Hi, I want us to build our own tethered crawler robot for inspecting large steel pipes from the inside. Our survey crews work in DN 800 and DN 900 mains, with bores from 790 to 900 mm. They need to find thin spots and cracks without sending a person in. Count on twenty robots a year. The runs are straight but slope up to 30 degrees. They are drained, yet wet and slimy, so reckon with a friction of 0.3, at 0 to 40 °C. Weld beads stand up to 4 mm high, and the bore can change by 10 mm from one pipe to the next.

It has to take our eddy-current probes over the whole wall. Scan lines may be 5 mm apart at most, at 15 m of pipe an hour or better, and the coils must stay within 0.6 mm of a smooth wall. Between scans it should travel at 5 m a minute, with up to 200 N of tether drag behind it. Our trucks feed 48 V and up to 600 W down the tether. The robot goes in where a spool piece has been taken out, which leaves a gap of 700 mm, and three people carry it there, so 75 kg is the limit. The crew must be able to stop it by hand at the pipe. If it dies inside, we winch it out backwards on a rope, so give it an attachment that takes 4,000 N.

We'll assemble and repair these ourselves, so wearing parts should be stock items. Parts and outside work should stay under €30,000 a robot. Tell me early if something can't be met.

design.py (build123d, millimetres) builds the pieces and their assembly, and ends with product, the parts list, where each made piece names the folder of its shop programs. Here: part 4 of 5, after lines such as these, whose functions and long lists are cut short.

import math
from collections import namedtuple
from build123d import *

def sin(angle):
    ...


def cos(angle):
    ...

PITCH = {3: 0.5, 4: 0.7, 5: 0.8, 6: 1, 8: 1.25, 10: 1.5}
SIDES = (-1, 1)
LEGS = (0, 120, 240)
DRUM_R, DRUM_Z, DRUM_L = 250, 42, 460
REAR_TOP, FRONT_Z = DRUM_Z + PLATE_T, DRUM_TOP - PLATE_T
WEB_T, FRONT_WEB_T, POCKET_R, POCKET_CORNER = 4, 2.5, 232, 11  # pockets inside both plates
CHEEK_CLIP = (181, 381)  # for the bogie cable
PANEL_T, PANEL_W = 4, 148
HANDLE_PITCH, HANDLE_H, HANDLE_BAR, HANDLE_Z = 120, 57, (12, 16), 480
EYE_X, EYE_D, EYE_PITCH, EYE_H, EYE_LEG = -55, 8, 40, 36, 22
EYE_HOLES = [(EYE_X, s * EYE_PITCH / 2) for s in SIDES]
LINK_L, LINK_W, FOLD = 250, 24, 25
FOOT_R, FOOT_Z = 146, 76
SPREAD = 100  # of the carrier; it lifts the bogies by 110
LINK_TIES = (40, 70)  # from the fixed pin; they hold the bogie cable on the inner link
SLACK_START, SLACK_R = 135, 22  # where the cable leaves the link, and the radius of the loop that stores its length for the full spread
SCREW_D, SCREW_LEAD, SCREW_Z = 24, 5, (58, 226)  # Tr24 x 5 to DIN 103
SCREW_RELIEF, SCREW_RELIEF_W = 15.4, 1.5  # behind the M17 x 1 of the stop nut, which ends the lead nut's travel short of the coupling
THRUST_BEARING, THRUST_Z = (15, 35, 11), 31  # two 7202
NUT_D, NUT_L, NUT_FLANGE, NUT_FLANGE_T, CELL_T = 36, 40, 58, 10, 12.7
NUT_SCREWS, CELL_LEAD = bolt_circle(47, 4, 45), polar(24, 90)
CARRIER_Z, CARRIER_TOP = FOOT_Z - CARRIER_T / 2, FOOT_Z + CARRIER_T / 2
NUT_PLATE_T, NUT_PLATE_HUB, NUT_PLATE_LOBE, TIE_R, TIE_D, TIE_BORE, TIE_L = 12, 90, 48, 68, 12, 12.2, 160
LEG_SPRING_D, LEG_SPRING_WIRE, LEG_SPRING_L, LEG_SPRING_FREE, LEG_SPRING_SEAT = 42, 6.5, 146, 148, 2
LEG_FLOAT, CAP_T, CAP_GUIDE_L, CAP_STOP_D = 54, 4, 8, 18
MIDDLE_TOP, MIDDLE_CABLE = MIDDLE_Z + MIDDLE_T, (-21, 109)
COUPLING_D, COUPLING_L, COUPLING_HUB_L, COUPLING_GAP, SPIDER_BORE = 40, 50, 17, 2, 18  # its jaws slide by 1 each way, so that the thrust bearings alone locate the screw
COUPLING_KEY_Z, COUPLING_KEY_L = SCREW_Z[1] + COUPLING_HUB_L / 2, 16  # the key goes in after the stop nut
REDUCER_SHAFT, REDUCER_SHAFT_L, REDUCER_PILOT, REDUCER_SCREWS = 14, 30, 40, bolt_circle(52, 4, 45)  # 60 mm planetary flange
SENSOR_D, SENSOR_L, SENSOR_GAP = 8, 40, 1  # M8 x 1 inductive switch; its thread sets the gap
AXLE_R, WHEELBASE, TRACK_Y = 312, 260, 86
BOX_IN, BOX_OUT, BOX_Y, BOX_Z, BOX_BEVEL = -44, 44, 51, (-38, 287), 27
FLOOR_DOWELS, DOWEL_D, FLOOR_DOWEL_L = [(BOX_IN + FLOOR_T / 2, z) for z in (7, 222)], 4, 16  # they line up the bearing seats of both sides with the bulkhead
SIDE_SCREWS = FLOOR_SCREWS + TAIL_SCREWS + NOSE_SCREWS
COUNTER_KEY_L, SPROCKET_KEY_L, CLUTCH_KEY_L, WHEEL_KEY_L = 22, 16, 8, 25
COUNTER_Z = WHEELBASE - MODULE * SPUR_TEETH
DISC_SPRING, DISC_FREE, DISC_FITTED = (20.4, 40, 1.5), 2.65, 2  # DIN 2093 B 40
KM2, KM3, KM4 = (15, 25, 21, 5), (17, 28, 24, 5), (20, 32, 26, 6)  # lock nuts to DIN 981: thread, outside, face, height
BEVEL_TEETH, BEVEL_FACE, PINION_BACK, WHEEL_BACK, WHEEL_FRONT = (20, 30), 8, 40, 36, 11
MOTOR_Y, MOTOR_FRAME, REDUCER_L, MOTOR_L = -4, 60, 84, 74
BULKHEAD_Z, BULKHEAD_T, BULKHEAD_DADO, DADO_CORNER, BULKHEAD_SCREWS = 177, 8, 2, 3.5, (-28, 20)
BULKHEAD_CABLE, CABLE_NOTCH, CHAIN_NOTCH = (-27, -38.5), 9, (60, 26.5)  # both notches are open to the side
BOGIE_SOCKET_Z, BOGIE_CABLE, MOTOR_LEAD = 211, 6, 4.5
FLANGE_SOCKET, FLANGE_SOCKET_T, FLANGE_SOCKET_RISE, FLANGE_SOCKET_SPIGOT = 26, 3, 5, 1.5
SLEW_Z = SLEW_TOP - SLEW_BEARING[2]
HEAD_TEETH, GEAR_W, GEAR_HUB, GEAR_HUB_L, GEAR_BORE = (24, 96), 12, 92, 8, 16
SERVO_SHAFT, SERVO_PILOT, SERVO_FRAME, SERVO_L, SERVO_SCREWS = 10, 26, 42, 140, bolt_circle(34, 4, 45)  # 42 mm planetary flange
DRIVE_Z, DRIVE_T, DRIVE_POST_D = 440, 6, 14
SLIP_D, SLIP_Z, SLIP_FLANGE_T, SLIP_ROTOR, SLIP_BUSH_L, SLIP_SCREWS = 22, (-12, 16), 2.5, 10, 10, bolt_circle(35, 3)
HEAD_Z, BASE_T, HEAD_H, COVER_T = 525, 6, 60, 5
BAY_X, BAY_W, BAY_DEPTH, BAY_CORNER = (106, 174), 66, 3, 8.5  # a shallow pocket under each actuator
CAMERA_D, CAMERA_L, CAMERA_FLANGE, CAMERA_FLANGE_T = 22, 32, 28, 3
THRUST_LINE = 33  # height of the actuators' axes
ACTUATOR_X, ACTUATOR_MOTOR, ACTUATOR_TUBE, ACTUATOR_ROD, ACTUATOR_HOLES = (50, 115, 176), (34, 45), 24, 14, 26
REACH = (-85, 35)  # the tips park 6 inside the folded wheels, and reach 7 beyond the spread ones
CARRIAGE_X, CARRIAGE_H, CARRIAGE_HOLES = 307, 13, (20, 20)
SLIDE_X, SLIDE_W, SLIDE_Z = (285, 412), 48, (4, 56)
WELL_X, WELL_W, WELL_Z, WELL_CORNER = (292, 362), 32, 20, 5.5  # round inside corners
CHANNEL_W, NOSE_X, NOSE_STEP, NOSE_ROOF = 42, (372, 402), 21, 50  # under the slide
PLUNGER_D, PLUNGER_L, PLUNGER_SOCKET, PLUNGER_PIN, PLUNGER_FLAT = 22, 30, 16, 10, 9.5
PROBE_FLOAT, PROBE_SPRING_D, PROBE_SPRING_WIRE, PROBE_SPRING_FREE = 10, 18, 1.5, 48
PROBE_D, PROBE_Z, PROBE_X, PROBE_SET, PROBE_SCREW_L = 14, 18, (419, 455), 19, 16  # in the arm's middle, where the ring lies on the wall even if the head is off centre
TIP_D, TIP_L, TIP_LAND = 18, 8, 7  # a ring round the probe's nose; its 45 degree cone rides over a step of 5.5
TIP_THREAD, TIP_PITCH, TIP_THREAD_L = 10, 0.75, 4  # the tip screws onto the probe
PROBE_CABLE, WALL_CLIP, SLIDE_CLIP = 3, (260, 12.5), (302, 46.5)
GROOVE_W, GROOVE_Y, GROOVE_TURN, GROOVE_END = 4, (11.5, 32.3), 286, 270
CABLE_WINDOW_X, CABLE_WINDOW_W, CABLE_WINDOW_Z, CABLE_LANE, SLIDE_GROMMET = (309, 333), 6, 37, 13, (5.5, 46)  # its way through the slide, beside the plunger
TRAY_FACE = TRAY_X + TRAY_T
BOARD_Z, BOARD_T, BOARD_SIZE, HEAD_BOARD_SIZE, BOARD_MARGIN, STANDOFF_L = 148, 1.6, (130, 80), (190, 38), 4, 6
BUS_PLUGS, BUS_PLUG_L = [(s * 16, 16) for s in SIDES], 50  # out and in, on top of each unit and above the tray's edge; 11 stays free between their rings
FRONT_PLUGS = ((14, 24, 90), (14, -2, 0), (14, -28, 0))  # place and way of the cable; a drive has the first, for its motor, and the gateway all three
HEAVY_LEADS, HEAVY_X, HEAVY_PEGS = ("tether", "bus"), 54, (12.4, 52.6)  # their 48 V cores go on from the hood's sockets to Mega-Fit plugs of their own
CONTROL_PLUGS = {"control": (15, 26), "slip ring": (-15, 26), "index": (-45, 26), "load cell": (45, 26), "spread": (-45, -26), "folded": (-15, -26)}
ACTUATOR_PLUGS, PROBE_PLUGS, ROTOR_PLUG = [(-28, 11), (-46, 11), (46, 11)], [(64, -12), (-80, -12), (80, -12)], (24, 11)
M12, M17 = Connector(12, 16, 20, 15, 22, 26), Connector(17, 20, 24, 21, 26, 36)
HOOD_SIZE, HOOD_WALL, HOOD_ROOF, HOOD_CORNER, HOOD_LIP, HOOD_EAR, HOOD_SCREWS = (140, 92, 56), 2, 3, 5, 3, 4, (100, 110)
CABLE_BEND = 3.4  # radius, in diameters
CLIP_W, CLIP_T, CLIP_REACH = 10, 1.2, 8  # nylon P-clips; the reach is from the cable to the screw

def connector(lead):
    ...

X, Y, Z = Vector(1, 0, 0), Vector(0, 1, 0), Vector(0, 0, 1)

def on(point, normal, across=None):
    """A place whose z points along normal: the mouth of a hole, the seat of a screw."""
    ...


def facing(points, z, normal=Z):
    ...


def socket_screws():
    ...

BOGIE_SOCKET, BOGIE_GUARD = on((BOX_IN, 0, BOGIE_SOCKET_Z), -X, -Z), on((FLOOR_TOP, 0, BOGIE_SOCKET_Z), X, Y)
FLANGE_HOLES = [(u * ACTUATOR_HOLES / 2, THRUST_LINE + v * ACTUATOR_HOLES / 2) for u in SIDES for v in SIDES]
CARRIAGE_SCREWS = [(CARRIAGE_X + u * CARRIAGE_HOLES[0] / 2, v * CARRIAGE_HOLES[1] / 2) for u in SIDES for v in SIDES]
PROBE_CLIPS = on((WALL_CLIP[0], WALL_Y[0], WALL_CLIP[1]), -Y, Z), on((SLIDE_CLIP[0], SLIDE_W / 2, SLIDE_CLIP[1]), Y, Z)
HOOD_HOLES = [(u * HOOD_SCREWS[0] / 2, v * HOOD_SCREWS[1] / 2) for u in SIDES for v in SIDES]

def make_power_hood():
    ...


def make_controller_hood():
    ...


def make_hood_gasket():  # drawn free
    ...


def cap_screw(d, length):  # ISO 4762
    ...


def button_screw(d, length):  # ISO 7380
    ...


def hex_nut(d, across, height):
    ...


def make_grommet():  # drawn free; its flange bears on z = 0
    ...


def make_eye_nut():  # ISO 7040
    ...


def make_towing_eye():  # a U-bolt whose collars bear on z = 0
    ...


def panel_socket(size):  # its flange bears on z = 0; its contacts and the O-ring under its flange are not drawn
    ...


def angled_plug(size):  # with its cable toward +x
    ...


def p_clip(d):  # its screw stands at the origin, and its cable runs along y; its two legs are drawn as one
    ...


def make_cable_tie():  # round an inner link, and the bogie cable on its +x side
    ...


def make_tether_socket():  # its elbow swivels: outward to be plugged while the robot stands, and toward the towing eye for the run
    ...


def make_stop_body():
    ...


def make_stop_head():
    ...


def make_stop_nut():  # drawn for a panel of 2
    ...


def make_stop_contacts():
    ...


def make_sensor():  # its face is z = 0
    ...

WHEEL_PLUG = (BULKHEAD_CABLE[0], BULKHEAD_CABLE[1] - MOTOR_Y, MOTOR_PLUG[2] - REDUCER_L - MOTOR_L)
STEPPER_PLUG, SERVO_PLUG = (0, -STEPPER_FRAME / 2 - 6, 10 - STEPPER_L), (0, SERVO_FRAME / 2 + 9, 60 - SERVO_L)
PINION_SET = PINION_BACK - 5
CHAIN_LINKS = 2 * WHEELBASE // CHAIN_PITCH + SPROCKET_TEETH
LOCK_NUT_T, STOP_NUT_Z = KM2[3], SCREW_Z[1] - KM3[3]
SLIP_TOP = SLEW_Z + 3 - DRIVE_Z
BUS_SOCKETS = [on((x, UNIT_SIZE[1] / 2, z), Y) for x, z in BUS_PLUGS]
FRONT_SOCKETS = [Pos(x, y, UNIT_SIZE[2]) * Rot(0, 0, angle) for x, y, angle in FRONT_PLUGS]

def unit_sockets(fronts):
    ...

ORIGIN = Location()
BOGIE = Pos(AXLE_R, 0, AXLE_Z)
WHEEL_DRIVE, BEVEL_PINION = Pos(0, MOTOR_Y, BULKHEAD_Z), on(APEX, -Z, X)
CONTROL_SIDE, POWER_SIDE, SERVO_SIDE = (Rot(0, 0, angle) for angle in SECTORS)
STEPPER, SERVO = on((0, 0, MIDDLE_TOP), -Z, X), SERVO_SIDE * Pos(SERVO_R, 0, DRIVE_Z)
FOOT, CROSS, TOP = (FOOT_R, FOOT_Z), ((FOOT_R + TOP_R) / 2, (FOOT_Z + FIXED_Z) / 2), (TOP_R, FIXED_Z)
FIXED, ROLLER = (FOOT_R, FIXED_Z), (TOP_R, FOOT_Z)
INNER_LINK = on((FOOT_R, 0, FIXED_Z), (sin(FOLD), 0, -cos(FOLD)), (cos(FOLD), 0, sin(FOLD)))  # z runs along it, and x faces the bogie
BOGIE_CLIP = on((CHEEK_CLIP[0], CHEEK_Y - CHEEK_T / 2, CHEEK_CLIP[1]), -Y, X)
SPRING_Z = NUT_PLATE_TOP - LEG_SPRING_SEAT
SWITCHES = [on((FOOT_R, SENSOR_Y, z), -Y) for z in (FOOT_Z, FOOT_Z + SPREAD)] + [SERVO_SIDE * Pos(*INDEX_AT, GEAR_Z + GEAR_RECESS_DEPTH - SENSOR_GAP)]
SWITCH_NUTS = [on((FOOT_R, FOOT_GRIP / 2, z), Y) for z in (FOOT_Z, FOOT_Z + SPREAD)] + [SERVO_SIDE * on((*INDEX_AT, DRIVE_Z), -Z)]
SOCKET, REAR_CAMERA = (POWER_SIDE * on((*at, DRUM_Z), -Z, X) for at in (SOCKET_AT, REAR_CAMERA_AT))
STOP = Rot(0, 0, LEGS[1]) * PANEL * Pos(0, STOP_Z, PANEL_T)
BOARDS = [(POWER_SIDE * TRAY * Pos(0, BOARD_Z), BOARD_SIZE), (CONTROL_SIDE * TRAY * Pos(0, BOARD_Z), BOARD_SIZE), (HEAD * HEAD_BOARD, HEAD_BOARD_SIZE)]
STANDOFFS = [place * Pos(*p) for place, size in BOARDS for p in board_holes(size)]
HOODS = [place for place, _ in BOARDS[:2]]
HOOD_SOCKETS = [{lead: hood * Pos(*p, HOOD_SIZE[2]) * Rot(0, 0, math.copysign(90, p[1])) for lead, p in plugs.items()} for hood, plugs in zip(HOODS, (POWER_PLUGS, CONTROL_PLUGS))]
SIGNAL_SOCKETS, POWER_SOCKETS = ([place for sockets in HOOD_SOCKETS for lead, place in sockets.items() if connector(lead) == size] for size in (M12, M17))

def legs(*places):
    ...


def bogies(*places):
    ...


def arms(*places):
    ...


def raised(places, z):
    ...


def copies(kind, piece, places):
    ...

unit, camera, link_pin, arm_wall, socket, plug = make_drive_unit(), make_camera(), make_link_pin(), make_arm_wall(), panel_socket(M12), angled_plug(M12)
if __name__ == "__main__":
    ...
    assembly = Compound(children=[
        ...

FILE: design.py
        *copies("Board screw", cap_screw(3, 5), raised(STANDOFFS, STANDOFF_L + BOARD_T)),  # Board screw
        *copies("Hood gasket", make_hood_gasket(), HOODS),  # Hood gasket
        *copies("Power hood", make_power_hood(), HOODS[:1]),  # Power hood
        *copies("Controller hood", make_controller_hood(), HOODS[1:]),  # Controller hood
        *copies("Hood socket", socket, SIGNAL_SOCKETS),  # Hood socket
        *copies("Hood plug", plug, SIGNAL_SOCKETS),  # Hood plug
        *copies("Hood socket nut", hex_nut(M12.thread, 19, 3), raised(SIGNAL_SOCKETS, -HOOD_ROOF - 3)),  # Hood socket nut
        *copies("Power socket", panel_socket(M17), POWER_SOCKETS),  # Power socket
        *copies("Power plug", angled_plug(M17), POWER_SOCKETS),  # Power plug
        *copies("Power socket nut", hex_nut(M17.thread, 24, 3), raised(POWER_SOCKETS, -HOOD_ROOF - 3)),  # Power socket nut
        *copies("Bogie cable clip", p_clip(BOGIE_CABLE), legs(BOGIE_CLIP)),  # Bogie cable clip
        *copies("Bogie clip screw", button_screw(4, 10), legs(*raised([BOGIE_CLIP], 2 * CLIP_T))),  # Bogie clip screw
        *copies("Probe cable clip", p_clip(PROBE_CABLE), arms(*PROBE_CLIPS)),  # Probe cable clip
        *copies("Probe clip screw", button_screw(4, 10), arms(*raised(PROBE_CLIPS, 2 * CLIP_T))),  # Probe clip screw
        *copies("Middle grommet", make_grommet(), [Pos(*MIDDLE_CABLE, MIDDLE_TOP)]),  # Middle grommet
        *copies("Slide grommet", make_grommet(), arms(on((WELL_X[1], *SLIDE_GROMMET), -X))),  # Slide grommet
        *copies("Cable tie", make_cable_tie(), legs(*[INNER_LINK * Pos(0, 0, z) for z in LINK_TIES])),  # Cable tie
        *copies("Hood screw", cap_screw(3, 8), [hood * Pos(*p, HOOD_EAR) for hood in HOODS for p in HOOD_HOLES]),  # Hood screw
        *copies("Switch", make_sensor(), SWITCHES),  # Switch
        *copies("Switch nut", hex_nut(SENSOR_D, 13, 4), SWITCH_NUTS),  # Switch nut
        *copies("Tether socket", make_tether_socket(), [SOCKET]),  # Tether socket
        *copies("Socket screw", cap_screw(3, 8), [POWER_SIDE * place for place in facing(socket_screws(), DRUM_Z - 3, -Z)]),  # Socket screw
        *copies("Stop button", make_stop_body(), [STOP]),  # Stop button
        *copies("Stop button head", make_stop_head(), [STOP]),  # Stop button head
        *copies("Stop button nut", make_stop_nut(), [STOP * Pos(0, 0, 2 - PANEL_T)]),  # Stop button nut
        *copies("Stop button contacts", make_stop_contacts(), [STOP]),  # Stop button contacts
        *copies("Rear camera", camera, [REAR_CAMERA]),  # Rear camera
        *copies("Camera nut", hex_nut(CAMERA_D, 27, 4), [REAR_CAMERA * Pos(0, 0, -WEB_T - 4)]),  # Camera nut
        *copies("Towing eye", make_towing_eye(), [on((EYE_X, 0, DRUM_Z), -Z, X)]),  # Towing eye
        *copies("Eye nut", make_eye_nut(), facing(EYE_HOLES, REAR_TOP)),  # Eye nut
    ])

    PLACE = {copy.label: copy.location for copy in assembly.children}
    THREE = range(len(LEGS))

    def every(*kinds):
        return [name for kind in kinds for name in PLACE if name.rpartition("-")[0] == kind]

    def share(k, *kinds, of=len(LEGS)):
        """The copies of leg, bogie or arm k; of=6 gives those of axle k."""
        return [name for n, name in ((len(every(kind)) // of, every(kind)) for kind in kinds) for name in name[k * n:(k + 1) * n]]

    def point(frame, *xyz):
        return (frame * Pos(*xyz)).position

    def way(frame, vector):
        return point(frame, *vector) - frame.position

    LEG, ARM, CAR = legs(ORIGIN), arms(ORIGIN), bogies(ORIGIN)

    # ---- Pieces

    def made(material, finish, *kinds):
        return {kind: {"folder": kind.lower().replace(" ", "_"), "material": material, "finish": finish} for kind in kinds}

    def standard(name, *kinds, finish="stainless steel"):
        return {kind: {"bought": name, "finish": finish} for kind in kinds}

    def bought(name, material, finish, grams, threads=(), **words):
        return {"bought": name, "material": material, "finish": finish, "grams": grams, "threads": list(threads), **words}

    def thread(d, start, end, male=False, pitch=None):
        return {"male": male, "d": d, "pitch": pitch or PITCH[d], "from": start, "to": end}

    def taps(d, points, z, depth):
        return [thread(d, (x, y, z), (x, y, z - depth)) for x, y in points]

    def bought_socket(size, name, grams):
        threads = [thread(size.thread, (0, 0, 0), (0, 0, -size.tail), True, 1.5), mouth_thread(ORIGIN, size)]
        return bought(f"circular panel socket {name}, keyed, with O-ring and pigtail, IP67", "brass", "nickel", grams, threads)

    def bought_plug(size, name, grams, shape="angled"):
        return bought(f"circular cable plug {name}, keyed, {shape}, IP67", "pa66", "black plastic", grams, [thread(size.mate, (0, 0, 4), (0, 0, -2.5), True, 1)])

    def mouth_thread(place, size):
        return thread(size.mate, point(place, 0, 0, 4), point(place, 0, 0, -3), pitch=1)

    def bought_unit(name, grams, fronts=1):
        return bought(name, "aluminium", BLACK, grams, [mouth_thread(*mouth) for mouth in unit_sockets(fronts)])

    ALUMINIUM, SHEET, ACETAL, STAINLESS = "aluminium 6061-T6", "aluminium 5052-H32", "acetal (POM)", "stainless steel 303"
    GREY, LIGHT, BLACK = "#a4abbf paint", "#dcdcde paint", "#1c1c1e paint"
    WHEEL_UNIT = "planetary gear motor, 60 frame, brushless 48 V 60 W, 125:1, with encoder and 24 V spring brake"
    STEPPER_UNIT = "planetary geared stepper NEMA 23, 48 V 3 A, 1.2 N m, 20:1, with encoder, IP65"
    SERVO_UNIT = "planetary geared servo motor, 40 frame, 48 V 100 W, 30:1, with encoder, IP65"
    ACTUATOR_UNIT = "rod actuator 24 V 10 W, parallel type, 100 N, 120 stroke, self-locking, with end switches and potentiometer, IP65"
    SCREW_UNIT = "stainless lead screw Tr24 x 5 with flanged bronze nut and wipers, ends machined"
    COUPLING_UNIT = "jaw coupling 40 x 50, bores 14 with keyways, 98 Shore A spider, 17 N m, 1 mm of axial float"
    SLEW_UNIT = "crossed roller bearing 80 x 120 x 16, split outer ring, 42.1 kN"
    THRUST_UNIT = "angular contact ball bearing 7202, 15 x 35 x 11, sealed"
    RAIL_UNIT = "stainless profile rail and carriage miniature 12, long carriage with end seals, rail 180 long, 3.72 kN"
    SLIP_UNIT = "capsule slip ring 22 mm, 18 ways 2 A, with Ethernet pairs, IP65"
    STOP_UNIT = "emergency stop button 22 mm, 30 mm head, twist release, 2 NC in a sealed block, IP67"
    CAMERA = "Ethernet camera M22 x 1.5, 24 V 3 W, with ring light, IP67"
    pieces = {
        **made(ALUMINIUM, "aluminium", "Middle plate", "Cheek", "Thrust housing", "Carrier", "Guide sleeve", "Nut plate", "Inner link", "Outer link", "Lug", "Bearing housing", "Drive plate", "Drive post"),
        **made(ALUMINIUM, "aluminium", "Stop collar", "Spring cap"),
        **made(ALUMINIUM, GREY, "Rear plate", "Front plate", "Panel", "Stop panel", "Bogie side left", "Bogie side right", "Bogie floor", "Bogie tail", "Bogie nose", "Bulkhead"),
        **made(ALUMINIUM, GREY, "Head base", "Actuator bracket", "Actuator saddle", "Slide"),
        **made(ALUMINIUM, LIGHT, "Wheel hub", "Wheel cap", "Hub"),
        **made(ALUMINIUM, "#55565a paint", "Cover post"),
        **made("aluminium 7075-T6", "aluminium", "Spindle", "Head gear"),
        **made(SHEET, BLACK, "Shell"),
        **made(SHEET, GREY, "Side wall"),
        **made(SHEET, "aluminium", "Tray"),
        **made(STAINLESS, "stainless steel", "Guide rod", "Link pin", "Front axle", "Rear axle", "Countershaft"),
        "Roller pin": {"folder": "link_pin", "material": STAINLESS, "finish": "stainless steel"},
        **made("stainless steel 420", "stainless steel", "Foot pin"),
        **made("phosphor bronze", "bronze", "Roller", "Clutch cup"),
        **made("steel C45", "nickel", "Track"),
        **made("steel C45", "blackened steel", "Spur gear", "Clutch gear"),
        **made("alloy steel 42CrMo4", "blackened steel", "Head pinion"),
        **made("spring steel", "zinc steel", "Leg spring", "Probe spring"),
        **made(ACETAL, "white plastic", "Slot guard", "Foot spacer", "Plunger", "Chain shoe"),
        **made(ACETAL, "#a4abbf plastic", "Rod guide"),
        **made(ACETAL, "black plastic", "Tool block"),
        **made("PC", "clear", "Bogie cover", "Head cover", "Hub ring", "Clear arm wall"),
        **made("PC", "#a4abbf plastic", "Arm wall"),
        **made("rubber NBR", "black rubber", "Tyre"),
        **made("foam", "black rubber", "Bogie gasket", "Hood gasket"),
        **made("PA12", "grey plastic", "Power hood", "Controller hood", "Pinion shroud", "Lead guard"),
        **made("FR4", "green plastic", "Power board", "Controller board", "Head board"),
        **standard("ISO4762 M3x5", "Board screw"),
        **standard("ISO4762 M3x6", "Unit screw"),
        **standard("ISO4762 M3x8", "Slip ring screw", "Rail screw", "Socket screw", "Shroud screw", "Hood screw", "Lead guard screw"),
        **standard("ISO4762 M3x10", "Bogie socket screw"),
        **standard("ISO4762 M4x12", "Thrust screw", "Servo screw", "Plunger screw"),
        **standard("ISO4762 M4x25", "Saddle screw"),
        **standard("ISO4762 M5x16", "Rear cheek screw", "Front cheek screw", "Lug screw", "Reducer screw", "Post foot screw"),
        **standard("ISO4762 M5x20", "Middle screw", "Stepper screw"),
        **standard("ISO4762 M5x25", "Hub screw"),
        **standard("ISO4762 M5x30", "Gear screw"),
        **standard("ISO4762 M6x16", "Handle screw", "Rod top screw"),
        **standard("ISO7380 M3x12", "Guard screw"),
        **standard("ISO7380 M3x12", "Bogie cover screw", finish="blackened steel"),
        **standard("ISO7380 M4x10", "Side wall screw", "Tray screw", "Bogie clip screw", "Probe clip screw"),
        **standard("ISO7380 M4x10", "Shell screw", finish="blackened steel"),
        **standard("ISO7380 M4x12", "Side screw"),
        **standard("ISO7380 M5x12", "Ring screw"),
        **standard("ISO7380 M5x16", "Head cover screw", "Arm wall screw"),
        **standard("ISO10642 M3x10", "Carriage screw"),
        **standard("ISO10642 M3x12", "Guide screw"),
        **standard("ISO10642 M4x12", "Panel screw"),
        **standard("ISO10642 M4x16", "Track screw", "Bulkhead screw", "Bracket screw", "Actuator screw"),
        **standard("ISO10642 M5x16", "Wheel screw", "Base screw"),
        **standard("ISO10642 M5x20", "Housing screw", "Post top screw"),
        **standard("ISO10642 M6x16", "Rod foot screw"),
        **standard("ISO4026 M3x16", "Probe screw"),
        **standard("ISO4026 M4x5", "Bevel screw"),
        **standard("ISO4026 M4x6", "Pinion screw"),
        **standard("ISO4026 M6x6", "Collar screw"),
        **standard("ISO4026 M6x12", "Coupling screw"),
        **standard("ISO4026 M8x40", "Jack screw"),
        **standard("ISO4035 M8", "Jack nut"),
        **standard("ISO4035 M8x1", "Switch nut"),
        **standard("ISO7040 M8", "Eye nut"),
        **standard("ISO2338 4x12", "Block dowel"),
        **standard("ISO2338 4x16", "Side dowel"),
        **standard("BEARING 6003", "Axle inner ring", "Axle outer ring"),
        **standard("BEARING 6001", "Counter inner ring", "Counter outer ring"),
        **{kind: bought("flanged composite bush 12 x 14 x 9, flange 20", "steel", "bronze", 4) for kind in ("Carrier bush", "Link bush", "Lug bush")},
        **{kind: bought("shaft circlip DIN 471 12 x 1, groove 11.5 x 1.1", "spring steel", "blackened steel", 0.5, flexible=True) for kind in ("Link circlip", "Roller circlip", "Foot circlip")},
        **{kind: bought(f"parallel key DIN6885 A 5 x 5 x {length}, steel C45", "steel C45", "steel", grams)
           for kind, length, grams in (("Counter key", COUNTER_KEY_L, 4.1), ("Sprocket key", SPROCKET_KEY_L, 2.9), ("Wheel key", WHEEL_KEY_L, 4.7), ("Coupling key", COUPLING_KEY_L, 2.9))},
        "Wheel washer": bought("support washer DIN 988 15 x 21 x 1.5, stainless", "stainless steel", "stainless steel", 2),
        **dict.fromkeys(("Counter circlip", "Sprocket circlip"), bought("shaft circlip DIN 471 17 x 1, groove 16.2 x 1.1", "spring steel", "blackened steel", 0.8, flexible=True)),
        "Clutch key": bought(f"parallel key DIN6885 B 5 x 5 x {CLUTCH_KEY_L}, steel C45", "steel C45", "steel", 1.6),
        "Clutch nut": bought("bearing lock nut KM4, M20 x 1, self-locking", "steel", "steel", 19, [thread(KM4[0], (0, 0, 0), (0, 0, KM4[3]), pitch=1)]),
        "Clutch spring": bought(f"disc spring DIN 2093 B 40, 40 x 20.4 x 1.5, free height {DISC_FREE}, fitted at {DISC_FITTED}", "spring steel", "blackened steel", 11),
        "Clutch washer": bought("sintered bronze thrust washer 17 x 28 x 1.5", "sintered bronze", "bronze", 4),
        "Coupling": bought(COUPLING_UNIT, "aluminium", "aluminium", 57, [thread(6, (-COUPLING_D / 2, 0, COUPLING_HUB_L / 2), (-REDUCER_SHAFT / 2, 0, COUPLING_HUB_L / 2))]),
        "Coupling spider": bought(COUPLING_UNIT, "TPU", "red plastic", 7),
        "Block screw": bought("nylon socket head screw M4 x 30, PA66, breaks at 390 N", "pa66", "black plastic", 0.5, [thread(4, (0, 0, 0), (0, 0, -30), True)]),
        "Probe sleeve": bought("rubber sleeve 8 x 14 x 20, nbr, 40 Shore A", "rubber", "black rubber", 2.6),
        "Thrust circlip": bought("bore circlip DIN 472 35 x 1.5, groove 37 x 1.6", "spring steel", "blackened steel", 3.3, flexible=True),
        "Rod bush": bought("sintered bronze bush 16 x 20 x 20", "sintered bronze", "bronze", 15),
        "Axle seal": bought("rotary shaft seal 17 x 30 x 7, type A, nbr", "rubber", "black rubber", 7.4),
        "V-ring": bought("V-ring seal VA-95, nbr", "rubber", "black rubber", 15),
        **dict.fromkeys(("Middle grommet", "Slide grommet"), bought("rubber sleeve grommet, bore 4, for a 6.6 hole, nbr", "rubber", "black rubber", 0.4)),
        "Rotor bush": bought("rubber sleeve 10 x 16 x 10, nbr", "rubber", "black rubber", 1.5),
        "Thrust inner ring": bought(THRUST_UNIT, "bearing steel", "ground steel", 14),
        "Thrust outer ring": bought(THRUST_UNIT, "bearing steel", "ground steel", 31),
        "Slew inner ring": bought(SLEW_UNIT, "bearing steel", "ground steel", 298),
        "Slew outer ring": bought(SLEW_UNIT, "bearing steel", "ground steel", 402),
        "Lead screw": bought(SCREW_UNIT, "stainless steel 303", "stainless steel", 600,
                             [thread(15, (0, 0, THRUST_Z - LOCK_NUT_T - 2), (0, 0, THRUST_Z + 1), True, 1), thread(KM3[0], (0, 0, STOP_NUT_Z + SCREW_RELIEF_W), (0, 0, SCREW_Z[1]), True, 1)]),
        "Lead nut": bought(SCREW_UNIT, "phosphor bronze", "bronze", 360, taps(5, NUT_SCREWS, NUT_FLANGE_T, NUT_FLANGE_T)),
        "Lock nut": bought("bearing lock nut KM2, M15 x 1, self-locking", "steel", "steel", 10, [thread(15, (0, 0, 0), (0, 0, LOCK_NUT_T), pitch=1)]),
        "Stop nut": bought("bearing lock nut KM3, M17 x 1, self-locking", "steel", "steel", 13, [thread(KM3[0], (0, 0, 0), (0, 0, KM3[3]), pitch=1)]),
        "Load cell": bought("ring load cell 10 kN, 36 x 58 x 12.7, with amplifier 24 V, IP67", "stainless steel", "stainless steel", 127),
        "Nut screw": bought("shoulder screw 6 x 25, M5, ISO 7379, 12.9", "alloy steel 12.9", "blackened steel", 9, [thread(5, (0, 0, -2), (0, 0, -9.5), True)]),
        "Shoulder screw": bought("shoulder screw 12 x 160, M10, ISO 7379, 12.9", "alloy steel 12.9", "blackened steel", 164, [thread(10, (0, 0, -3), (0, 0, -16), True)]),
        "Stepper": bought(STEPPER_UNIT, "aluminium", "dark grey paint", 1600, taps(5, REDUCER_SCREWS, 0, 12)),
        "Stepper shaft": bought(STEPPER_UNIT, "steel", "steel", 85),
        "Wheel reducer": bought(WHEEL_UNIT, "aluminium", "#e8e8e8 paint", 950, taps(5, REDUCER_SCREWS, 0, 12)),
        "Wheel motor": bought(WHEEL_UNIT, "aluminium", "#b4b6cc paint", 800),
        "Reducer shaft": bought(WHEEL_UNIT, "steel", "steel", 85),
        "Head servo": bought(SERVO_UNIT, "aluminium", "dark grey paint", 850, taps(4, SERVO_SCREWS, 0, 9.6)),
        "Servo shaft": bought(SERVO_UNIT, "steel", "steel", 50),
        "Actuator": bought(ACTUATOR_UNIT, "aluminium", "#c4c7d2 paint", 275, [thread(4, (ACTUATOR_X[2], y, z - THRUST_LINE), (ACTUATOR_X[2] - 8, y, z - THRUST_LINE)) for y, z in FLANGE_HOLES]),
        "Actuator rod": bought(ACTUATOR_UNIT, "aluminium", "aluminium", 57, taps(4, [(WELL_X[0] + PLUNGER_PIN, 0)], ACTUATOR_ROD / 2, ACTUATOR_ROD)),
        "Bevel pinion": bought("straight bevel gear module 1.5, 20 teeth, bore 14 with keyway, case-hardened", "case-hardening steel 16MnCr5", "steel", 62, [thread(4, (0, 12, PINION_SET), (0, REDUCER_SHAFT / 2, PINION_SET))]),
        "Bevel wheel": bought("straight bevel gear module 1.5, 30 teeth, bore 17 with keyway, case-hardened", "case-hardening steel 16MnCr5", "steel", 135),
        "Sprocket": bought("duplex sprocket 05B-2, 15 teeth, bore 17 with keyway", "steel C45", "steel", 89),
        "Chain": bought(f"roller chain 05B-2, duplex, {CHAIN_LINKS} pitches, greased, with riveting link", "steel", "grey steel", 224),
        "Rail": bought(RAIL_UNIT, "stainless steel 420", "ground steel", 117),
        "Carriage": bought(RAIL_UNIT, "stainless steel 420", "ground steel", 54, taps(3, [(x - CARRIAGE_X, y) for x, y in CARRIAGE_SCREWS], CARRIAGE_H, 4)),
        "Slip ring": bought(SLIP_UNIT, "ABS", "black plastic", 25),
        "Slip ring rotor": bought(SLIP_UNIT, "ABS", "black plastic", 10),
        "Handle": bought("bow handle, aluminium, 120 centres, M6", "aluminium", BLACK, 95, [thread(6, (s * HANDLE_PITCH / 2, 0, 0), (s * HANDLE_PITCH / 2, 0, 14)) for s in SIDES]),
        "Towing eye": bought("U-bolt with collars M8, 40 centres, 12 kN, stainless A4", "stainless steel 316", "stainless steel", 60,
                             [thread(EYE_D, (0, s * EYE_PITCH / 2, -4), (0, s * EYE_PITCH / 2, -EYE_LEG), True) for s in SIDES]),
        "Bogie socket": bought("square-flange socket M12, 20 mm hole pattern, up to 4 x 6 A and 6 x 1.5 A, keyed, with O-ring and pigtail, IP67", "brass", "nickel", 21,
                               [mouth_thread(Pos(0, 0, FLANGE_SOCKET_RISE), M12)]),
        "Hood socket": bought_socket(M12, "M12, up to 4 x 6 A and 6 x 1.5 A", 21),
        **dict.fromkeys(("Bogie plug", "Hood plug", "Unit plug"), bought_plug(M12, "M12, up to 4 x 6 A and 6 x 1.5 A", 14)),
        "Power socket": bought_socket(M17, "M17, 2 x 20 A and 4 x 3.6 A", 38),
        "Power plug": bought_plug(M17, "M17, 2 x 20 A and 4 x 3.6 A", 45),
        "Bus plug": bought_plug(M17, "M17, 2 x 20 A and 4 x 3.6 A", 38, "straight"),
        "Bus terminator": bought_plug(M17, "M17, blind, with 120 ohm across CAN", 20, "straight"),
        **{kind: bought(f"panel nut M{size.thread} x 1.5", "brass", "nickel", grams, [thread(size.thread, (0, 0, 0), (0, 0, 3), pitch=1.5)])
           for kind, size, grams in (("Hood socket nut", M12, 2.8), ("Power socket nut", M17, 4.7))},
        **{kind: bought(f"nylon P-clip {d} mm, 10 wide, M4, black", "pa6", "black plastic", grams, flexible=True) for kind, d, grams in (("Bogie cable clip", BOGIE_CABLE, 0.65), ("Probe cable clip", PROBE_CABLE, 0.5))},
        "Cable tie": bought("cable tie 2.5 x 140, nylon", "pa6", "white plastic", 0.4, flexible=True),
        "Standoff": bought("male-female hexagon standoff M3 x 6 + 6, 5.5 across flats, brass", "brass", "brass", 1.4, [thread(3, (0, 0, -0.75), (0, 0, -6), True), *taps(3, [(0, 0)], STANDOFF_L, 4.5)]),
        "Switch": bought("inductive proximity switch M8 x 1, 24 V, PNP, 2 mm on all metals", "brass", "nickel", 12, [thread(SENSOR_D, (0, 0, 0), (0, 0, -SENSOR_L), True, 1)]),
        "Probe": bought("eddy-current reflection probe 14 x 44, shank 8, nose 5 with a wear face of 0.2, drive and pick-up coils, 1 to 100 kHz", "PEEK", "#cdb59b plastic", 10,
                        [thread(TIP_THREAD, (0, 0, 0), (0, 0, TIP_THREAD_L), True, TIP_PITCH)]),

        "Wear tip": bought("screw-on wear ring for the probe, 18 x 8, M10 x 0.75, silicon nitride", "ceramic", "black ceramic", 3, [thread(TIP_THREAD, (0, 0, 0), (0, 0, TIP_THREAD_L + 0.3), pitch=TIP_PITCH)]),
        "Front camera": bought(CAMERA, "aluminium", LIGHT, 35),
        "Rear camera": bought(CAMERA, "aluminium", LIGHT, 35, [thread(CAMERA_D, (0, 0, 0), (0, 0, -CAMERA_L), True, 1.5)]),
        "Camera nut": bought("panel nut M22 x 1.5", "brass", "nickel", 8, [thread(CAMERA_D, (0, 0, 0), (0, 0, 4), pitch=1.5)]),
        "Tether socket": bought("angled flange socket M23, swivelling, 2 x 20 A and Ethernet, keyed, IP68", "aluminium", "nickel", 75),
        "Stop button": bought(STOP_UNIT, "pa6", "yellow plastic", 14, [thread(22, (0, 0, -13), (0, 0, -0.5), True, 1.5)]),
        "Stop button head": bought(STOP_UNIT, "pa6", "red plastic", 9),
        "Stop button nut": bought(STOP_UNIT, "pa6", "grey plastic", 4, [thread(22, (0, 0, -8), (0, 0, -2), pitch=1.5)]),
        "Stop button contacts": bought(STOP_UNIT, "pa6", "grey plastic", 28),
        "Wheel drive": bought_unit("potted brushless servo drive 48 V, 5 A, 10 A peak, CAN, with brake output", 165),
        "Head drive": bought_unit("potted brushless servo drive 48 V, 5 A, 10 A peak, CAN, with brake output", 165),
        "Stepper drive": bought_unit("potted closed-loop stepper drive 48 V, 4 A, CAN", 165),
        "Gateway": bought_unit("potted Ethernet switch and CAN gateway 24 V 4 W", 155, len(FRONT_PLUGS)),
    }

    # ---- Mechanism

    ON_AXLE = ("Sprocket", "Sprocket key", "Sprocket circlip", "Axle inner ring", "Wheel washer", "Wheel key", "Wheel hub", "Tyre", "Wheel cap", "Wheel screw")
    PROBE_GRIP = ("Probe cable clip", "Probe clip screw")
    bodies = {
        "frame": [],
        "screw": every("Lead screw", "Thrust inner ring", "Lock nut", "Stop nut", "Coupling key", "Coupling", "Coupling spider", "Coupling screw", "Stepper shaft"),
        "carrier": every("Carrier", "Guide sleeve", "Rod bush", "Carrier bush", "Shoulder screw", "Spring cap", "Leg spring"),
        "nut": every("Lead nut", "Load cell", "Nut plate", "Nut screw"),
        "pinion": every("Servo shaft", "Head pinion", "Pinion screw"),
        "head": every("Spindle", "Slew inner ring", "V-ring", "Head gear", "Gear screw", "Slip ring rotor", "Rotor bush", "Head base", "Hub", "Hub screw", "Front camera", "Hub ring", "Ring screw",
                      "Clear arm wall", "Arm wall", "Cover post", "Base screw", "Arm wall screw", "Side wall", "Side wall screw", "Head cover", "Head cover screw", "Actuator saddle", "Saddle screw", "Actuator bracket", "Bracket screw",
                      "Actuator", "Actuator screw", "Rail", "Rail screw", "Head board") + share(2, "Standoff", "Board screw") + every(*PROBE_GRIP)[::2],
        "stop button": every("Stop button head"),
    }

    def joint(name, kind, base, moves, at, axis, **words):
        return {"name": name, "type": kind, "on": base, "moves": moves, "at": at, "axis": axis, **words}

    joints = [
        joint("spread", "slide", "frame", "carrier", (0, 0, FOOT_Z), Z, range=(0, SPREAD)),
        joint("spread float", "slide", "carrier", "nut", (0, 0, CARRIER_TOP), Z, range=(0, LEG_FLOAT)),
        joint("screw", "hinge", "frame", "screw", (0, 0, THRUST_Z), Z),
        joint("head", "hinge", "frame", "head", (0, 0, SLEW_Z), Z),
        joint("pinion", "hinge", "frame", "pinion", SERVO.position, Z),
        joint("stop button", "slide", "frame", "stop button", STOP.position, way(STOP, -Z), range=(0, 5), holds_by=["Stop button-1", "Stop button head-1"]),  # it latches, and a twist frees it
    ]
    couples = [
        {"follows": "screw", "drive": "spread", "ratio": -360 / SCREW_LEAD, "between": ["Lead screw-1", "Lead nut-1"], "unit": True},
        {"follows": "pinion", "drive": "head", "ratio": -HEAD_TEETH[1] / HEAD_TEETH[0], "between": ["Head pinion-1", "Head gear-1"]},
    ]
    stops = [
        {"joint": "spread", "at": 0, "between": ["Carrier-1", "Stop collar-1"]},
        {"joint": "spread", "at": SPREAD, "between": ["Guide sleeve-1", "Stop collar-4"]},
        {"joint": "spread float", "at": 0, "between": ["Nut plate-1", "Carrier-1"]},
        {"joint": "spread float", "at": LEG_FLOAT, "between": ["Nut plate-1", "Spring cap-1"]},
    ]
    drives = [
        # The robot is launched with one bogie down, so that one leg lifts it and no tyre scrubs. The load cell ends the spread at 1000 N a bogie, and the screw locks itself
        {"joint": "spread", "by": ["Stepper-1", "Stepper shaft-1"], "rated": 5500, "peak": 6500, "speed": 1.5, "brake": False},
        {"joint": "head", "by": ["Head servo-1", "Servo shaft-1"], "rated": 20, "peak": 40, "speed": 144, "brake": False},
    ]
    loops, springs, tools = [], [], []
    for k, n in enumerate((1, 2, 3)):
        leg, car, arm, across, outward = LEG[k], CAR[k], ARM[k], way(LEG[k], Y), way(ARM[k], X)
        foot, cross, top, pivot, roller = (point(leg, x, 0, z) for x, z in (FOOT, CROSS, TOP, FIXED, ROLLER))
        bodies |= {
            f"outer links {n}": share(k, "Outer link", "Link pin", "Link circlip"),
            f"inner link {n}": share(k, "Inner link", "Link bush", "Roller pin", "Roller circlip", "Roller", "Cable tie"),
            f"bogie {n}": share(k, "Bogie floor", "Bogie side left", "Bogie side right", "Side dowel", "Side screw", "Bogie tail", "Bogie nose", "Bulkhead", "Bulkhead screw", "Bogie gasket", "Bogie cover", "Bogie cover screw",
                                "Lug", "Lug bush", "Lug screw", "Track", "Track screw", "Wheel reducer", "Wheel motor", "Reducer screw", "Counter outer ring", "Axle outer ring", "Axle seal",
                                "Chain", "Chain shoe", "Jack screw", "Jack nut", "Bogie socket", "Bogie socket screw", "Bogie plug", "Lead guard", "Lead guard screw"),
            f"reducer shaft {n}": share(k, "Reducer shaft", "Bevel pinion", "Bevel screw"),
            f"countershaft {n}": share(k, "Countershaft", "Counter key", "Counter circlip", "Counter inner ring", "Bevel wheel", "Spur gear"),
            f"rear axle {n}": share(k, "Rear axle") + share(2 * k, *ON_AXLE, of=6),
            f"front axle {n}": share(k, "Front axle", "Clutch nut", "Clutch spring", "Clutch key", "Clutch cup", "Clutch gear", "Clutch washer") + share(2 * k + 1, *ON_AXLE, of=6),
            f"rod {n}": share(k, "Actuator rod", "Plunger", "Plunger screw", "Probe spring"),
            f"slide {n}": share(k, "Slide", "Slide grommet", "Rod guide", "Guide screw", "Carriage", "Carriage screw", "Tool block", "Block screw", "Block dowel", "Probe sleeve", "Probe", "Wear tip", "Probe screw")
                          + share(2 * k + 1, *PROBE_GRIP, of=6),
        }
        joints += [
            joint(f"outer links {n}", "hinge", "carrier", f"outer links {n}", foot, across),
            joint(f"inner link {n}", "hinge", "frame", f"inner link {n}", pivot, across),
            joint(f"bogie {n}", "hinge", f"outer links {n}", f"bogie {n}", top, across),
            joint(f"wheels {n}", "hinge", f"bogie {n}", f"front axle {n}", point(car, 0, 0, WHEELBASE), across),
            joint(f"rear axle {n}", "hinge", f"bogie {n}", f"rear axle {n}", car.position, across),
            joint(f"countershaft {n}", "hinge", f"bogie {n}", f"countershaft {n}", point(car, 0, 0, COUNTER_Z), across),
            joint(f"reducer shaft {n}", "hinge", f"bogie {n}", f"reducer shaft {n}", point(car, 0, MOTOR_Y, BULKHEAD_Z), Z),
            joint(f"reach {n}", "slide", "head", f"rod {n}", point(arm, ACTUATOR_X[2], 0, THRUST_LINE), outward, range=REACH),
            joint(f"probe float {n}", "slide", f"rod {n}", f"slide {n}", point(arm, SLIDE_X[0], 0, THRUST_LINE), outward, range=(-PROBE_FLOAT, 0)),
        ]
        loops += [
            {"between": [f"inner link {n}", f"outer links {n}"], "at": cross, "axis": across},
            {"between": [f"bogie {n}", f"inner link {n}"], "at": roller, "axis": across, "type": "slot", "along": Z},
        ]
        couples += [
            {"follows": f"countershaft {n}", "drive": f"wheels {n}", "ratio": -1, "between": share(k, "Spur gear", "Clutch gear")},
            {"follows": f"reducer shaft {n}", "drive": f"countershaft {n}", "ratio": -BEVEL_TEETH[1] / BEVEL_TEETH[0], "between": share(k, "Bevel pinion", "Bevel wheel")},
            {"follows": f"rear axle {n}", "drive": f"wheels {n}", "between": share(k, "Sprocket"), "belt": f"Chain-{n}"},
        ]
        stops += [{"joint": f"reach {n}", "at": end, "between": share(k, "Actuator rod", "Actuator")} for end in REACH]
        stops += [{"joint": f"probe float {n}", "at": end, "between": share(k, "Slide", "Plunger")} for end in (-PROBE_FLOAT, 0)]
        springs += [
            {"copy": f"Leg spring-{n}", "from": ["nut", point(leg, TIE_R, 0, SPRING_Z)], "to": ["carrier", point(leg, TIE_R, 0, SPRING_Z + LEG_SPRING_L)]},
            {"copy": f"Probe spring-{n}", "from": [f"rod {n}", point(arm, WELL_X[0] + PLUNGER_L, 0, THRUST_LINE)], "to": [f"slide {n}", point(arm, WELL_X[1], 0, THRUST_LINE)]},
        ]
        drives += [
            {"joint": f"wheels {n}", "by": share(k, "Wheel reducer", "Reducer shaft"), "rated": 16, "peak": 30, "speed": 90, "brake": True},
            {"joint": f"reach {n}", "by": share(k, "Actuator", "Actuator rod"), "rated": 100, "peak": 150, "speed": 10, "brake": False},
        ]
        tools.append({"on": f"Tool block-{n}", "at": point(arm, PROBE_X[1] + TIP_L, 0, PROBE_Z), "payload_kg": 1})

    def joined(how, parts, holders):
        return [[part, holders[k * len(holders) // len(parts)], how] for k, part in enumerate(parts)]

    axle_sides = [side for k in THREE for side in 2 * share(k, "Bogie side left", "Bogie side right")]
    joins = [
        *joined("press", every("Guide sleeve"), every("Carrier")),
        *joined("press", every("Rod bush"), every("Guide sleeve")),
        *joined("press", every("Carrier bush"), every("Carrier")),
        *joined("press", every("Link bush"), every("Inner link")),
        *joined("press", every("Lug bush"), every("Lug")),
        *joined("press", every("Axle seal"), axle_sides),
        *joined("press", every("Axle inner ring"), [axle for k in THREE for axle in share(k, "Rear axle", "Front axle")]),
        *joined("press", every("Counter inner ring"), every("Countershaft")),
        *joined("press", every("Side dowel"), every("Bogie floor")),
        *joined("press", every("Block dowel"), every("Slide")),
        *joined("press", every("V-ring"), every("Spindle")),
        *joined("press", every("Rotor bush"), every("Head gear")),
        *joined("press", every("Slip ring rotor"), every("Rotor bush")),
        *joined("press", every("Middle grommet"), every("Middle plate")),
        *joined("press", every("Slide grommet"), every("Slide")),
        *joined("press", every("Probe sleeve"), every("Tool block")),
        *joined("press", every("Probe"), every("Probe sleeve")),
        *joined("tie", every("Cable tie"), every("Inner link")),
        *joined("glue", every("Wheel screw"), [axle for k in THREE for axle in share(k, "Rear axle", "Front axle")]),  # thread locker, which a key can undo
        *joined("overmould", every("Tyre"), every("Wheel hub")),
    ]

    # ---- Order of assembly

    def put(names, source=Z, travel=30, **words):
        return [{"put": names, "from": source, "travel": travel, **words}]

    def fit(names, source=Z, travel=35, **words):
        """Each copy comes from that side of its own frame."""
        ways = {}
        for name in names:
            ways.setdefault(tuple(round(c, 5) + 0 for c in way(PLACE[name], source)), []).append(name)
        return [step for side, batch in ways.items() for step in put(batch, side, travel, **words)]

    def group(name, steps, source=Z, travel=60):
        return [{"group": name, "steps": steps}, *put([f"@{name}"], source, travel)]

    def rings(inner, outer, travel=30):
        return [step for pair in zip(inner, outer) for step in put(list(pair), way(PLACE[pair[0]], Z), travel)]

    def scissor_steps(k):
        pins, clips = share(k, "Link pin"), share(k, "Link circlip")
        return [
            *group(f"inner link {k + 1}", put(share(k, "Inner link")) + fit(share(k, "Link bush")), way(LEG[k], X), 150),
            *[step for s, link in zip(SIDES, share(k, "Outer link")) for step in put([link], way(LEG[k], s * Y))],
            *fit(pins[:2], travel=50), *fit(clips[:2], -Z, 10), {"put": share(k, "Cable tie"), "in_place": "tied"},
        ]

    def axle_steps(k, end, steps):
        """What the axle carries, then its sprocket, and its bearings, which are pressed on by their inner rings."""
        key, sprocket, circlip, inner, outer = (share(2 * k + end, kind, of=6) for kind in ("Sprocket key", "Sprocket", "Sprocket circlip", "Axle inner ring", "Axle outer ring"))
        return steps + fit(key) + fit(sprocket, travel=80) + fit(circlip, travel=65) + rings(inner, outer, 60)

    def clutch_steps(k):
        nut, spring, cup, gear, washer = (fit(share(k, f"Clutch {kind}"), travel=120) for kind in ("nut", "spring", "cup", "gear", "washer"))
        return nut + spring + fit(share(k, "Clutch key")) + cup + gear + washer

    def bogie_steps(k):
        n, out, across = k + 1, way(LEG[k], X), way(LEG[k], Y)
        clips, screws, dowels = (share(k, kind) for kind in ("Counter circlip", "Side screw", "Side dowel"))
        counter = [
            *put(share(k, "Countershaft")), *fit(share(k, "Counter key")), *put(share(k, "Bevel wheel"), -across, 45), *put(clips[:1], -across),
            *put(share(k, "Spur gear"), across, 55), *put(clips[1:], across), *rings(share(k, "Counter inner ring"), share(k, "Counter outer ring")),
        ]
        front = axle_steps(k, 1, put(share(k, "Front axle")) + clutch_steps(k))
        rear = axle_steps(k, 0, put(share(k, "Rear axle")))
        drive = put(share(k, "Bulkhead")) + put(share(k, "Wheel reducer", "Wheel motor", "Reducer shaft"), -Z, 40) + fit(share(k, "Reducer screw")) + put(share(k, "Bevel pinion")) + fit(share(k, "Bevel screw"))
        floor = [
            *put(share(k, "Bogie floor")), *group(f"lug {n}", put(share(k, "Lug")) + fit(share(k, "Lug bush")), -out), *fit(share(k, "Lug screw")),
            *put(share(k, "Track"), -out), *fit(share(k, "Track screw", "Bogie socket")), *fit(share(k, "Bogie socket screw", "Lead guard", "Jack screw")), *fit(share(k, "Lead guard screw", "Jack nut")),
            *put(share(k, "Chain shoe"), out), *group(f"wheel drive {n}", drive, out), *fit(share(k, "Bulkhead screw")),
        ]
        return [
            *put(share(k, "Bogie side left")), *group(f"shafts {n}", counter + group(f"front axle {n}", front), across),
            {"group": f"floor {n}", "steps": floor}, {"put": [f"@floor {n}"], "path": [(BULKHEAD_DADO + 0.1) * across, -8 * Z, 150 * across]},
            *group(f"rear axle {n}", rear, across, 160), *put(share(k, "Bogie tail"), across), *put(share(k, "Bogie nose"), across, 150),
            *fit(dowels[:len(FLOOR_DOWELS)]), *fit(screws[:len(SIDE_SCREWS)]), {"put": share(k, "Chain"), "in_place": "wound"},  # laid round both sprockets, and riveted shut
            *put(share(k, "Bogie side right"), across, 65), *fit(dowels[len(FLOOR_DOWELS):]), *fit(screws[len(SIDE_SCREWS):]), *fit(share(k, "Axle seal"), -Z, 50),
            *put(share(k, "Bogie gasket"), out), *put(share(k, "Bogie cover"), out), *fit(share(k, "Bogie cover screw", "Bogie plug")),
        ]

    def leg_steps(k):
        n, out = k + 1, way(LEG[k], X)
        panel = put([("Panel-1", "Stop panel-1", "Panel-2")[k]]) + fit(share(k, "Handle", "Slot guard")) + fit(share(k, "Handle screw", "Guard screw"))
        button = put(every("Stop button", "Stop button head"), out) + put(every("Stop button nut"), -out) + put(every("Stop button contacts"), -out)
        return [
            *group(f"panel {n}", panel + (button if k == 1 else []), out), *fit(share(k, "Panel screw")), *group(f"bogie {n}", bogie_steps(k), out),
            *fit(share(k, "Roller"), travel=12), *fit(share(k, "Roller pin") + share(k, "Link pin")[2:], travel=50), *fit(share(k, "Roller circlip") + share(k, "Link circlip")[2:], -Z, 10),
        ]

    def grip_steps(k):
        return [step for kind in PROBE_GRIP for step in fit(share(k, kind, of=6))]

    def wall_steps(k):
        plain, clipped = every("Clear arm wall", "Arm wall")[2 * k:2 * k + 2]
        return put([plain], travel=65) + group(f"arm wall {k + 1}", put([clipped]) + grip_steps(2 * k), travel=65)

    def arm_steps(k):
        n, out, screws = k + 1, way(ARM[k], X), share(k, "Rail screw")
        rod_in = {f"Actuator rod-{n}": -20 * out}
        actuator = put(share(k, "Actuator", "Actuator rod")) + put(share(k, "Actuator bracket"), out, 140) + fit(share(k, "Actuator screw"))
        slide = put(share(k, "Slide")) + [{"put": share(k, "Slide grommet"), "path": [-12 * out, 30 * Z]}] + fit(share(k, "Rod guide")) + fit(share(k, "Guide screw")) + grip_steps(2 * k + 1)
        block = put(share(k, "Tool block")) + fit(share(k, "Probe sleeve")) + fit(share(k, "Probe")) + fit(share(k, "Probe screw", "Wear tip"))
        return [
            *put(share(k, "Rail", "Carriage")), *put(screws[:4]), *put(screws[4:], aside={f"Carriage-{n}": -50 * out}),
            *put(share(k, "Actuator saddle")), *fit(share(k, "Saddle screw")), *group(f"actuator {n}", actuator), *fit(share(k, "Bracket screw")),
            *group(f"slide {n}", slide, out, 100), *fit(share(k, "Carriage screw"), travel=50, aside=rod_in),
            {"group": f"plunger {n}", "steps": put(share(k, "Plunger")) + fit(share(k, "Probe spring"))}, *put([f"@plunger {n}"], travel=60, aside=rod_in),
            *fit(share(k, "Plunger screw", "Block dowel")), *group(f"tool block {n}", block, out), *fit(share(k, "Block screw")),
        ]

    def board_steps(k, board):
        return fit(share(k, "Standoff")) + fit(every(board)) + fit(share(k, "Board screw"))

    def hood_steps(hood, signal, power):
        sockets, nuts = (every(f"Hood {kind}")[signal] + every(f"Power {kind}")[power] for kind in ("socket", "socket nut"))
        return group(hood.lower(), put(every(hood)) + fit(sockets) + fit(nuts, -Z, 25), way(PLACE[f"{hood}-1"], Z), 40)

    collars, collar_screws, coupling_screws, switches, switch_nuts = (every(kind) for kind in ("Stop collar", "Collar screw", "Coupling screw", "Switch", "Switch nut"))
    spindle_steps = [
        *put(every("Bearing housing")), *rings(every("Slew inner ring"), every("Slew outer ring")), *put(every("Spindle")),
        *put(every("Head gear"), -Z), *fit(every("Gear screw")), *put(every("Rotor bush"), travel=60),
    ]
    servo_steps = [
        *put(every("Drive plate")), *put(every("Head servo", "Servo shaft"), -Z), *fit(every("Servo screw")), *put(every("Head pinion")), *fit(every("Pinion screw")),
        *put(every("Pinion shroud")), *fit(every("Shroud screw")),
        *put(every("Slip ring", "Slip ring rotor"), -Z, 45), *fit(every("Slip ring screw")), *put(switches[2:], -Z), *fit(switch_nuts[2:]),
    ]
    front_steps = [
        *put(every("Front plate")), *group("spindle", spindle_steps, -Z), *fit(every("Housing screw")), *put(every("V-ring")),
        *put(every("Drive post"), -Z), *fit(every("Post top screw")), *group("head drive", servo_steps, -Z), *fit(every("Post foot screw")),
    ]
    head_steps = [
        *put(every("Head base")), *put(every("Hub")), *[step for k in THREE for step in arm_steps(k) + wall_steps(k)], *put(every("Cover post"), travel=65), *fit(every("Base screw", "Arm wall screw")),
        *board_steps(2, "Head board"), *put(every("Side wall"), travel=65), *fit(every("Side wall screw")),
    ]
    order = [
        *put(every("Rear plate")), *fit(every("Towing eye")), *fit(every("Eye nut")),
        *put(every("Thrust housing")), *fit(every("Thrust screw")), *rings(every("Thrust inner ring"), every("Thrust outer ring")), *put(every("Thrust circlip")),
        *put(every("Lead screw", "Lead nut"), travel=50), *put(every("Lock nut"), -Z), *put(every("Stop nut")),
        *put(every("Guide rod")), *fit(every("Rod foot screw")), *put(collars[:3], travel=240), *fit(collar_screws[:3]),
        *group("carrier", put(every("Carrier")) + put(every("Guide sleeve")) + fit(every("Rod bush", "Carrier bush")), travel=230),
        *put(every("Load cell"), travel=220), *put(every("Nut plate"), travel=210), *fit(every("Nut screw")),
        *put(every("Leg spring")), *put(every("Spring cap"), travel=100), *put(every("Shoulder screw"), travel=180), *put(collars[3:], travel=100), *fit(collar_screws[3:]),
        *fit(every("Coupling key"), travel=10), *put(every("Coupling", "Coupling spider")), *fit(coupling_screws[:1]),
        *group("stepper", put(every("Middle plate")) + put(every("Middle grommet")) + put(every("Stepper", "Stepper shaft"), travel=35) + fit(every("Stepper screw"))), *fit(every("Rod top screw") + coupling_screws[1:]),
        *[step for k in THREE for step in scissor_steps(k)],
        *put(every("Cheek"), travel=260), *fit(every("Rear cheek screw", "Middle screw")), *put(every("Foot spacer"), travel=40), *fit(every("Foot pin"), travel=115), *fit(every("Foot circlip"), -Z, 10),
        *fit(switches[:2], -Z), *fit(switch_nuts[:2]), *fit(every("Bogie cable clip")), *fit(every("Bogie clip screw")),
        *fit(every("Tether socket", "Rear camera")), *fit(every("Socket screw")), *put(every("Camera nut")),
        *fit(every("Tray"), travel=290), *fit(every("Tray screw")), *fit(every("Wheel drive", "Head drive", "Stepper drive", "Gateway")), *fit(every("Unit screw")),
        *fit(every("Bus plug", "Bus terminator", "Unit plug"), travel=12),
        *board_steps(0, "Power board"), *board_steps(1, "Controller board"), *fit(every("Hood gasket")),
        *hood_steps("Power hood", slice(2), slice(2)), *hood_steps("Controller hood", slice(2, None), slice(0)), *fit(every("Hood screw")), *fit(every("Hood plug", "Power plug"), travel=12),
        *group("front plate", front_steps, travel=210), *fit(every("Front cheek screw")),
        *[step for k in THREE for step in leg_steps(k)],
        *fit(every("Shell"), X), *fit(every("Shell screw")), *fit(every("Wheel washer"), travel=40),
        *[{"put": [key], "path": [way(PLACE[key], 6 * Z), way(PLACE[hub], 40 * Z)]} for key, hub in zip(every("Wheel key"), every("Wheel hub"))],
        *[step for hub, tyre in zip(every("Wheel hub"), every("Tyre")) for step in group(hub, put([hub]) + put([tyre]), way(PLACE[hub], Z), 40)], *fit(every("Wheel cap")), *fit(every("Wheel screw")),
        *group("head", head_steps), *put(every("Hub screw"), travel=60), *put(every("Front camera"), travel=40),
        *put(every("Head cover")), *fit(every("Head cover screw")), *put(every("Hub ring")), *fit(every("Ring screw")),
    ]

    # ---- Cables
    # They are laid and plugged as their units go in; the order leaves them out

    def rounded(corners, radius):
        """Points and directions along a way whose corners are bent to that radius."""
        ways = [(b - a).normalized() for a, b in zip(corners, corners[1:])]
        points = [(corners[0], ways[0])]
        for corner, u, v in zip(corners[1:], ways, ways[1:]):
            half = u.get_angle(v) / 2
            reach, rise = radius * sin(half) / cos(half), radius / cos(half) - radius
            points += [(corner - u * reach, u), (corner + (v - u).normalized() * rise, (u + v).normalized()), (corner + v * reach, v)]
        return [*points, (corners[-1], ways[-1])]

    def cable(d, *stretches):
        """A stretch is a body and the corners of the way on it; from one stretch to the next, the cable hangs in a free loop."""
        return {"d": d, "finish": "grey rubber", "through": [[body, p, heading] for body, corners in stretches for p, heading in rounded(corners, CABLE_BEND * d)]}

    def fixed(d, *corners):
        return cable(d, ("frame", corners))

    def via(frame, *corners):
        return [point(frame, *corner) for corner in corners]

    def upright(plug, z):
        return [plug, Vector(plug.X, plug.Y, z)]

    def bus_plug(name, k):
        """Out of a unit's bus plug, up to the bus."""
        return upright(point(PLACE[name] * BUS_SOCKETS[k], 0, 0, BUS_PLUG_L), BUS_Z)

    def front_plug(name, z):
        """Out of the upper plug on a unit's front, up to the height z."""
        return upright(point(PLACE[name] * FRONT_SOCKETS[0], M12.arm, 0, M12.elbow), z)

    def hood_plug(k, lead, z):
        """Out of a plug on the power or controller hood, up or down to the height z."""
        return upright(point(HOOD_SOCKETS[k][lead], connector(lead).arm, 0, connector(lead).elbow), z)

    def pigtails(k, plugs):
        """From each socket of a hood to the board."""
        board, side = STANDOFF_L + BOARD_T + 6, HOOD_SIZE[2] - 14
        light = [via(HOODS[k], (*p, HOOD_SIZE[2] - connector(lead).tail), (*p, board)) for lead, p in plugs.items() if lead != "tether"]
        heavy = [via(HOODS[k], (x + M17.thread / 2, y, side), (HEAVY_X, y, side), (HEAVY_X, y, board)) for lead, (x, y) in plugs.items() if lead in HEAVY_LEADS]
        return [fixed(4, *corners) for corners in light] + [fixed(5, *corners) for corners in heavy]

    def bus_cable(k):
        """From one unit to the next; across a leg it passes inside the cheeks, above the leg spring."""
        return fixed(BUS_D, *bus_plug(BUS[k], 0), *bus_plug(BUS[k + 1], 1)[::-1])

    def head_plug(place, z):
        return via(BOARDS[2][0], (*place, STANDOFF_L + BOARD_T + 6), (*place, z))

    def to_controller(lead, z):
        """Over the tray at that height, and down in front of the drives."""
        return via(CONTROL_SIDE, (100, CONTROL_PLUGS[lead][0], z)) + hood_plug(1, lead, z)[::-1]

    def to_gateway(k, aside, z):
        """Up from the height z beside the tray, and sideways into one of the gateway's lower plugs."""
        corner, plug = via(PLACE["Gateway-1"] * FRONT_SOCKETS[k], (M12.arm + aside, 0, M12.elbow), (M12.arm, 0, M12.elbow))
        return [*upright(corner, z)[::-1], plug]

    def slack_loop(k):
        """Off the inner link, round between the outer links, and in a reverse bend to the plug's axis. It unrolls along the link as the leg spreads."""
        first = point(INNER_LINK, (LINK_W + BOGIE_CABLE) / 2 + SLACK_R, 0, SLACK_START)
        mouth = point(BOGIE * BOGIE_SOCKET, M12.arm, 0, FLANGE_SOCKET_RISE + M12.elbow)
        back = math.degrees(math.acos((mouth.X + SLACK_R - first.X) / (2 * SLACK_R)))
        second = first + 2 * SLACK_R * Vector(cos(back), 0, sin(back))

        def arc(body, centre, turn, *angles):
            return [[body, point(LEG[k], *(centre + SLACK_R * Vector(cos(a), 0, sin(a)))), way(LEG[k], turn * Vector(-sin(a), 0, cos(a)))] for a in angles]

        link, bogie = f"inner link {k + 1}", f"bogie {k + 1}"
        return arc(link, first, 1, FOLD - 150) + arc(bogie, first, 1, FOLD, back) + arc(bogie, second, -1, 180) + [[bogie, point(LEG[k], *mouth), Z]]

    def bogie_cables(k):
        """Through a window of the cheek to its clip, along the inner link and in a loop to the bogie's plug. It bends where the link turns, and touches no edge of the slot."""
        clip, edge, z = PLACE[f"Bogie cable clip-{k + 1}"], (LINK_W + BOGIE_CABLE) / 2, 412
        held = point(clip, -BOGIE_CABLE / 2 - CLIP_REACH, -CLIP_W, BOGIE_CABLE / 2 + CLIP_T)
        drum = front_plug(f"Wheel drive-{k + 1}", z) + via(LEG[k], (CHEEK_CLIP[0] - BOGIE_CABLE / 2 - CLIP_REACH, 100, z)) + upright(held, z)[::-1]
        link = via(LEG[k] * INNER_LINK, (edge, 0, LINK_TIES[0] - 4), (edge, 0, SLACK_START))
        lead = cable(BOGIE_CABLE, ("frame", drum), (f"inner link {k + 1}", link))
        lead["through"] += slack_loop(k)
        guarded = via(CAR[k], (BOX_IN + FLANGE_SOCKET_SPIGOT, 0, BOGIE_SOCKET_Z), (BULKHEAD_CABLE[0], 0, BOGIE_SOCKET_Z), (*BULKHEAD_CABLE, BOGIE_SOCKET_Z - 11))
        cores = guarded + via(CAR[k] * WHEEL_DRIVE, WHEEL_PLUG)
        return [lead, cable(MOTOR_LEAD, (f"bogie {k + 1}", cores))]

    def probe_cables(k, start):
        """Down into the bay, along the groove to the wall's clip, in a rolling loop to the slide's clip, and through the slide to the probe."""
        arm, slide, rear, (out, back) = ARM[k], f"slide {k + 1}", PROBE_X[0], GROOVE_Y
        low, high = (point(clip, -PROBE_CABLE / 2 - CLIP_REACH, 0, PROBE_CABLE / 2 + CLIP_T) for clip in PROBE_CLIPS)
        bed, turn, drop = PROBE_CABLE / 2 - BAY_DEPTH, GROOVE_TURN + (back - out) / 2, sum(NOSE_X) / 2
        bight = low.X - CLIP_W / 2 - REACH[1] / 2  # it rolls half as far as the slide goes, and ends at the wall's clip
        laid = via(arm, (130, 26, OVER_Z), (130, 26, bed), (160, out, bed), (turn, out, bed), (turn, back, bed), (GROOVE_END + 11, back, bed), (GROOVE_END - 2, back, low.Z), (bight, back, low.Z))
        carried = via(arm, (bight, high.Y, high.Z), (CABLE_WINDOW_X[0] + 3, high.Y, high.Z), (CABLE_WINDOW_X[1] - 6, CABLE_LANE, high.Z),
                      (CABLE_WINDOW_X[1] + 5, CABLE_LANE, high.Z), (WELL_X[1] - 6, *SLIDE_GROMMET), (drop, *SLIDE_GROMMET), (drop, 0, PROBE_Z), (rear, 0, PROBE_Z))
        return [cable(PROBE_CABLE, ("head", start + laid), (slide, carried))]

    LANE, BUS_Z, BUS_D, OVER_Z = TRAY_FACE + HOOD_SIZE[2] + M12.elbow, 388, 8.5, 53
    BUS = ("Gateway-1", "Wheel drive-2", "Stepper drive-1", "Wheel drive-1", "Head drive-1", "Wheel drive-3")
    slip_z, rotor_z, motor_side = DRIVE_Z + SLIP_Z[0] + 4, DRIVE_Z + SLIP_TOP - HEAD_Z, ACTUATOR_MOTOR[0] / 2
    folded_switch, spread_switch, index_switch = (via(place, (0, 0, -SENSOR_L), (0, 0, -SENSOR_L - length)) for place, length in zip(SWITCHES, (20, 14, 31.5)))
    actuator_starts = [head_plug(place, z) for place, z in zip(ACTUATOR_PLUGS, (54, 38, 38))]
    stepper_lead, servo_lead = via(STEPPER * Pos(STEPPER_PLUG), (0, 0, 0), (0, -25, 0)), via(SERVO * Pos(SERVO_PLUG), (0, 0, 0), (0, 25, 0), (0, 25, 52))
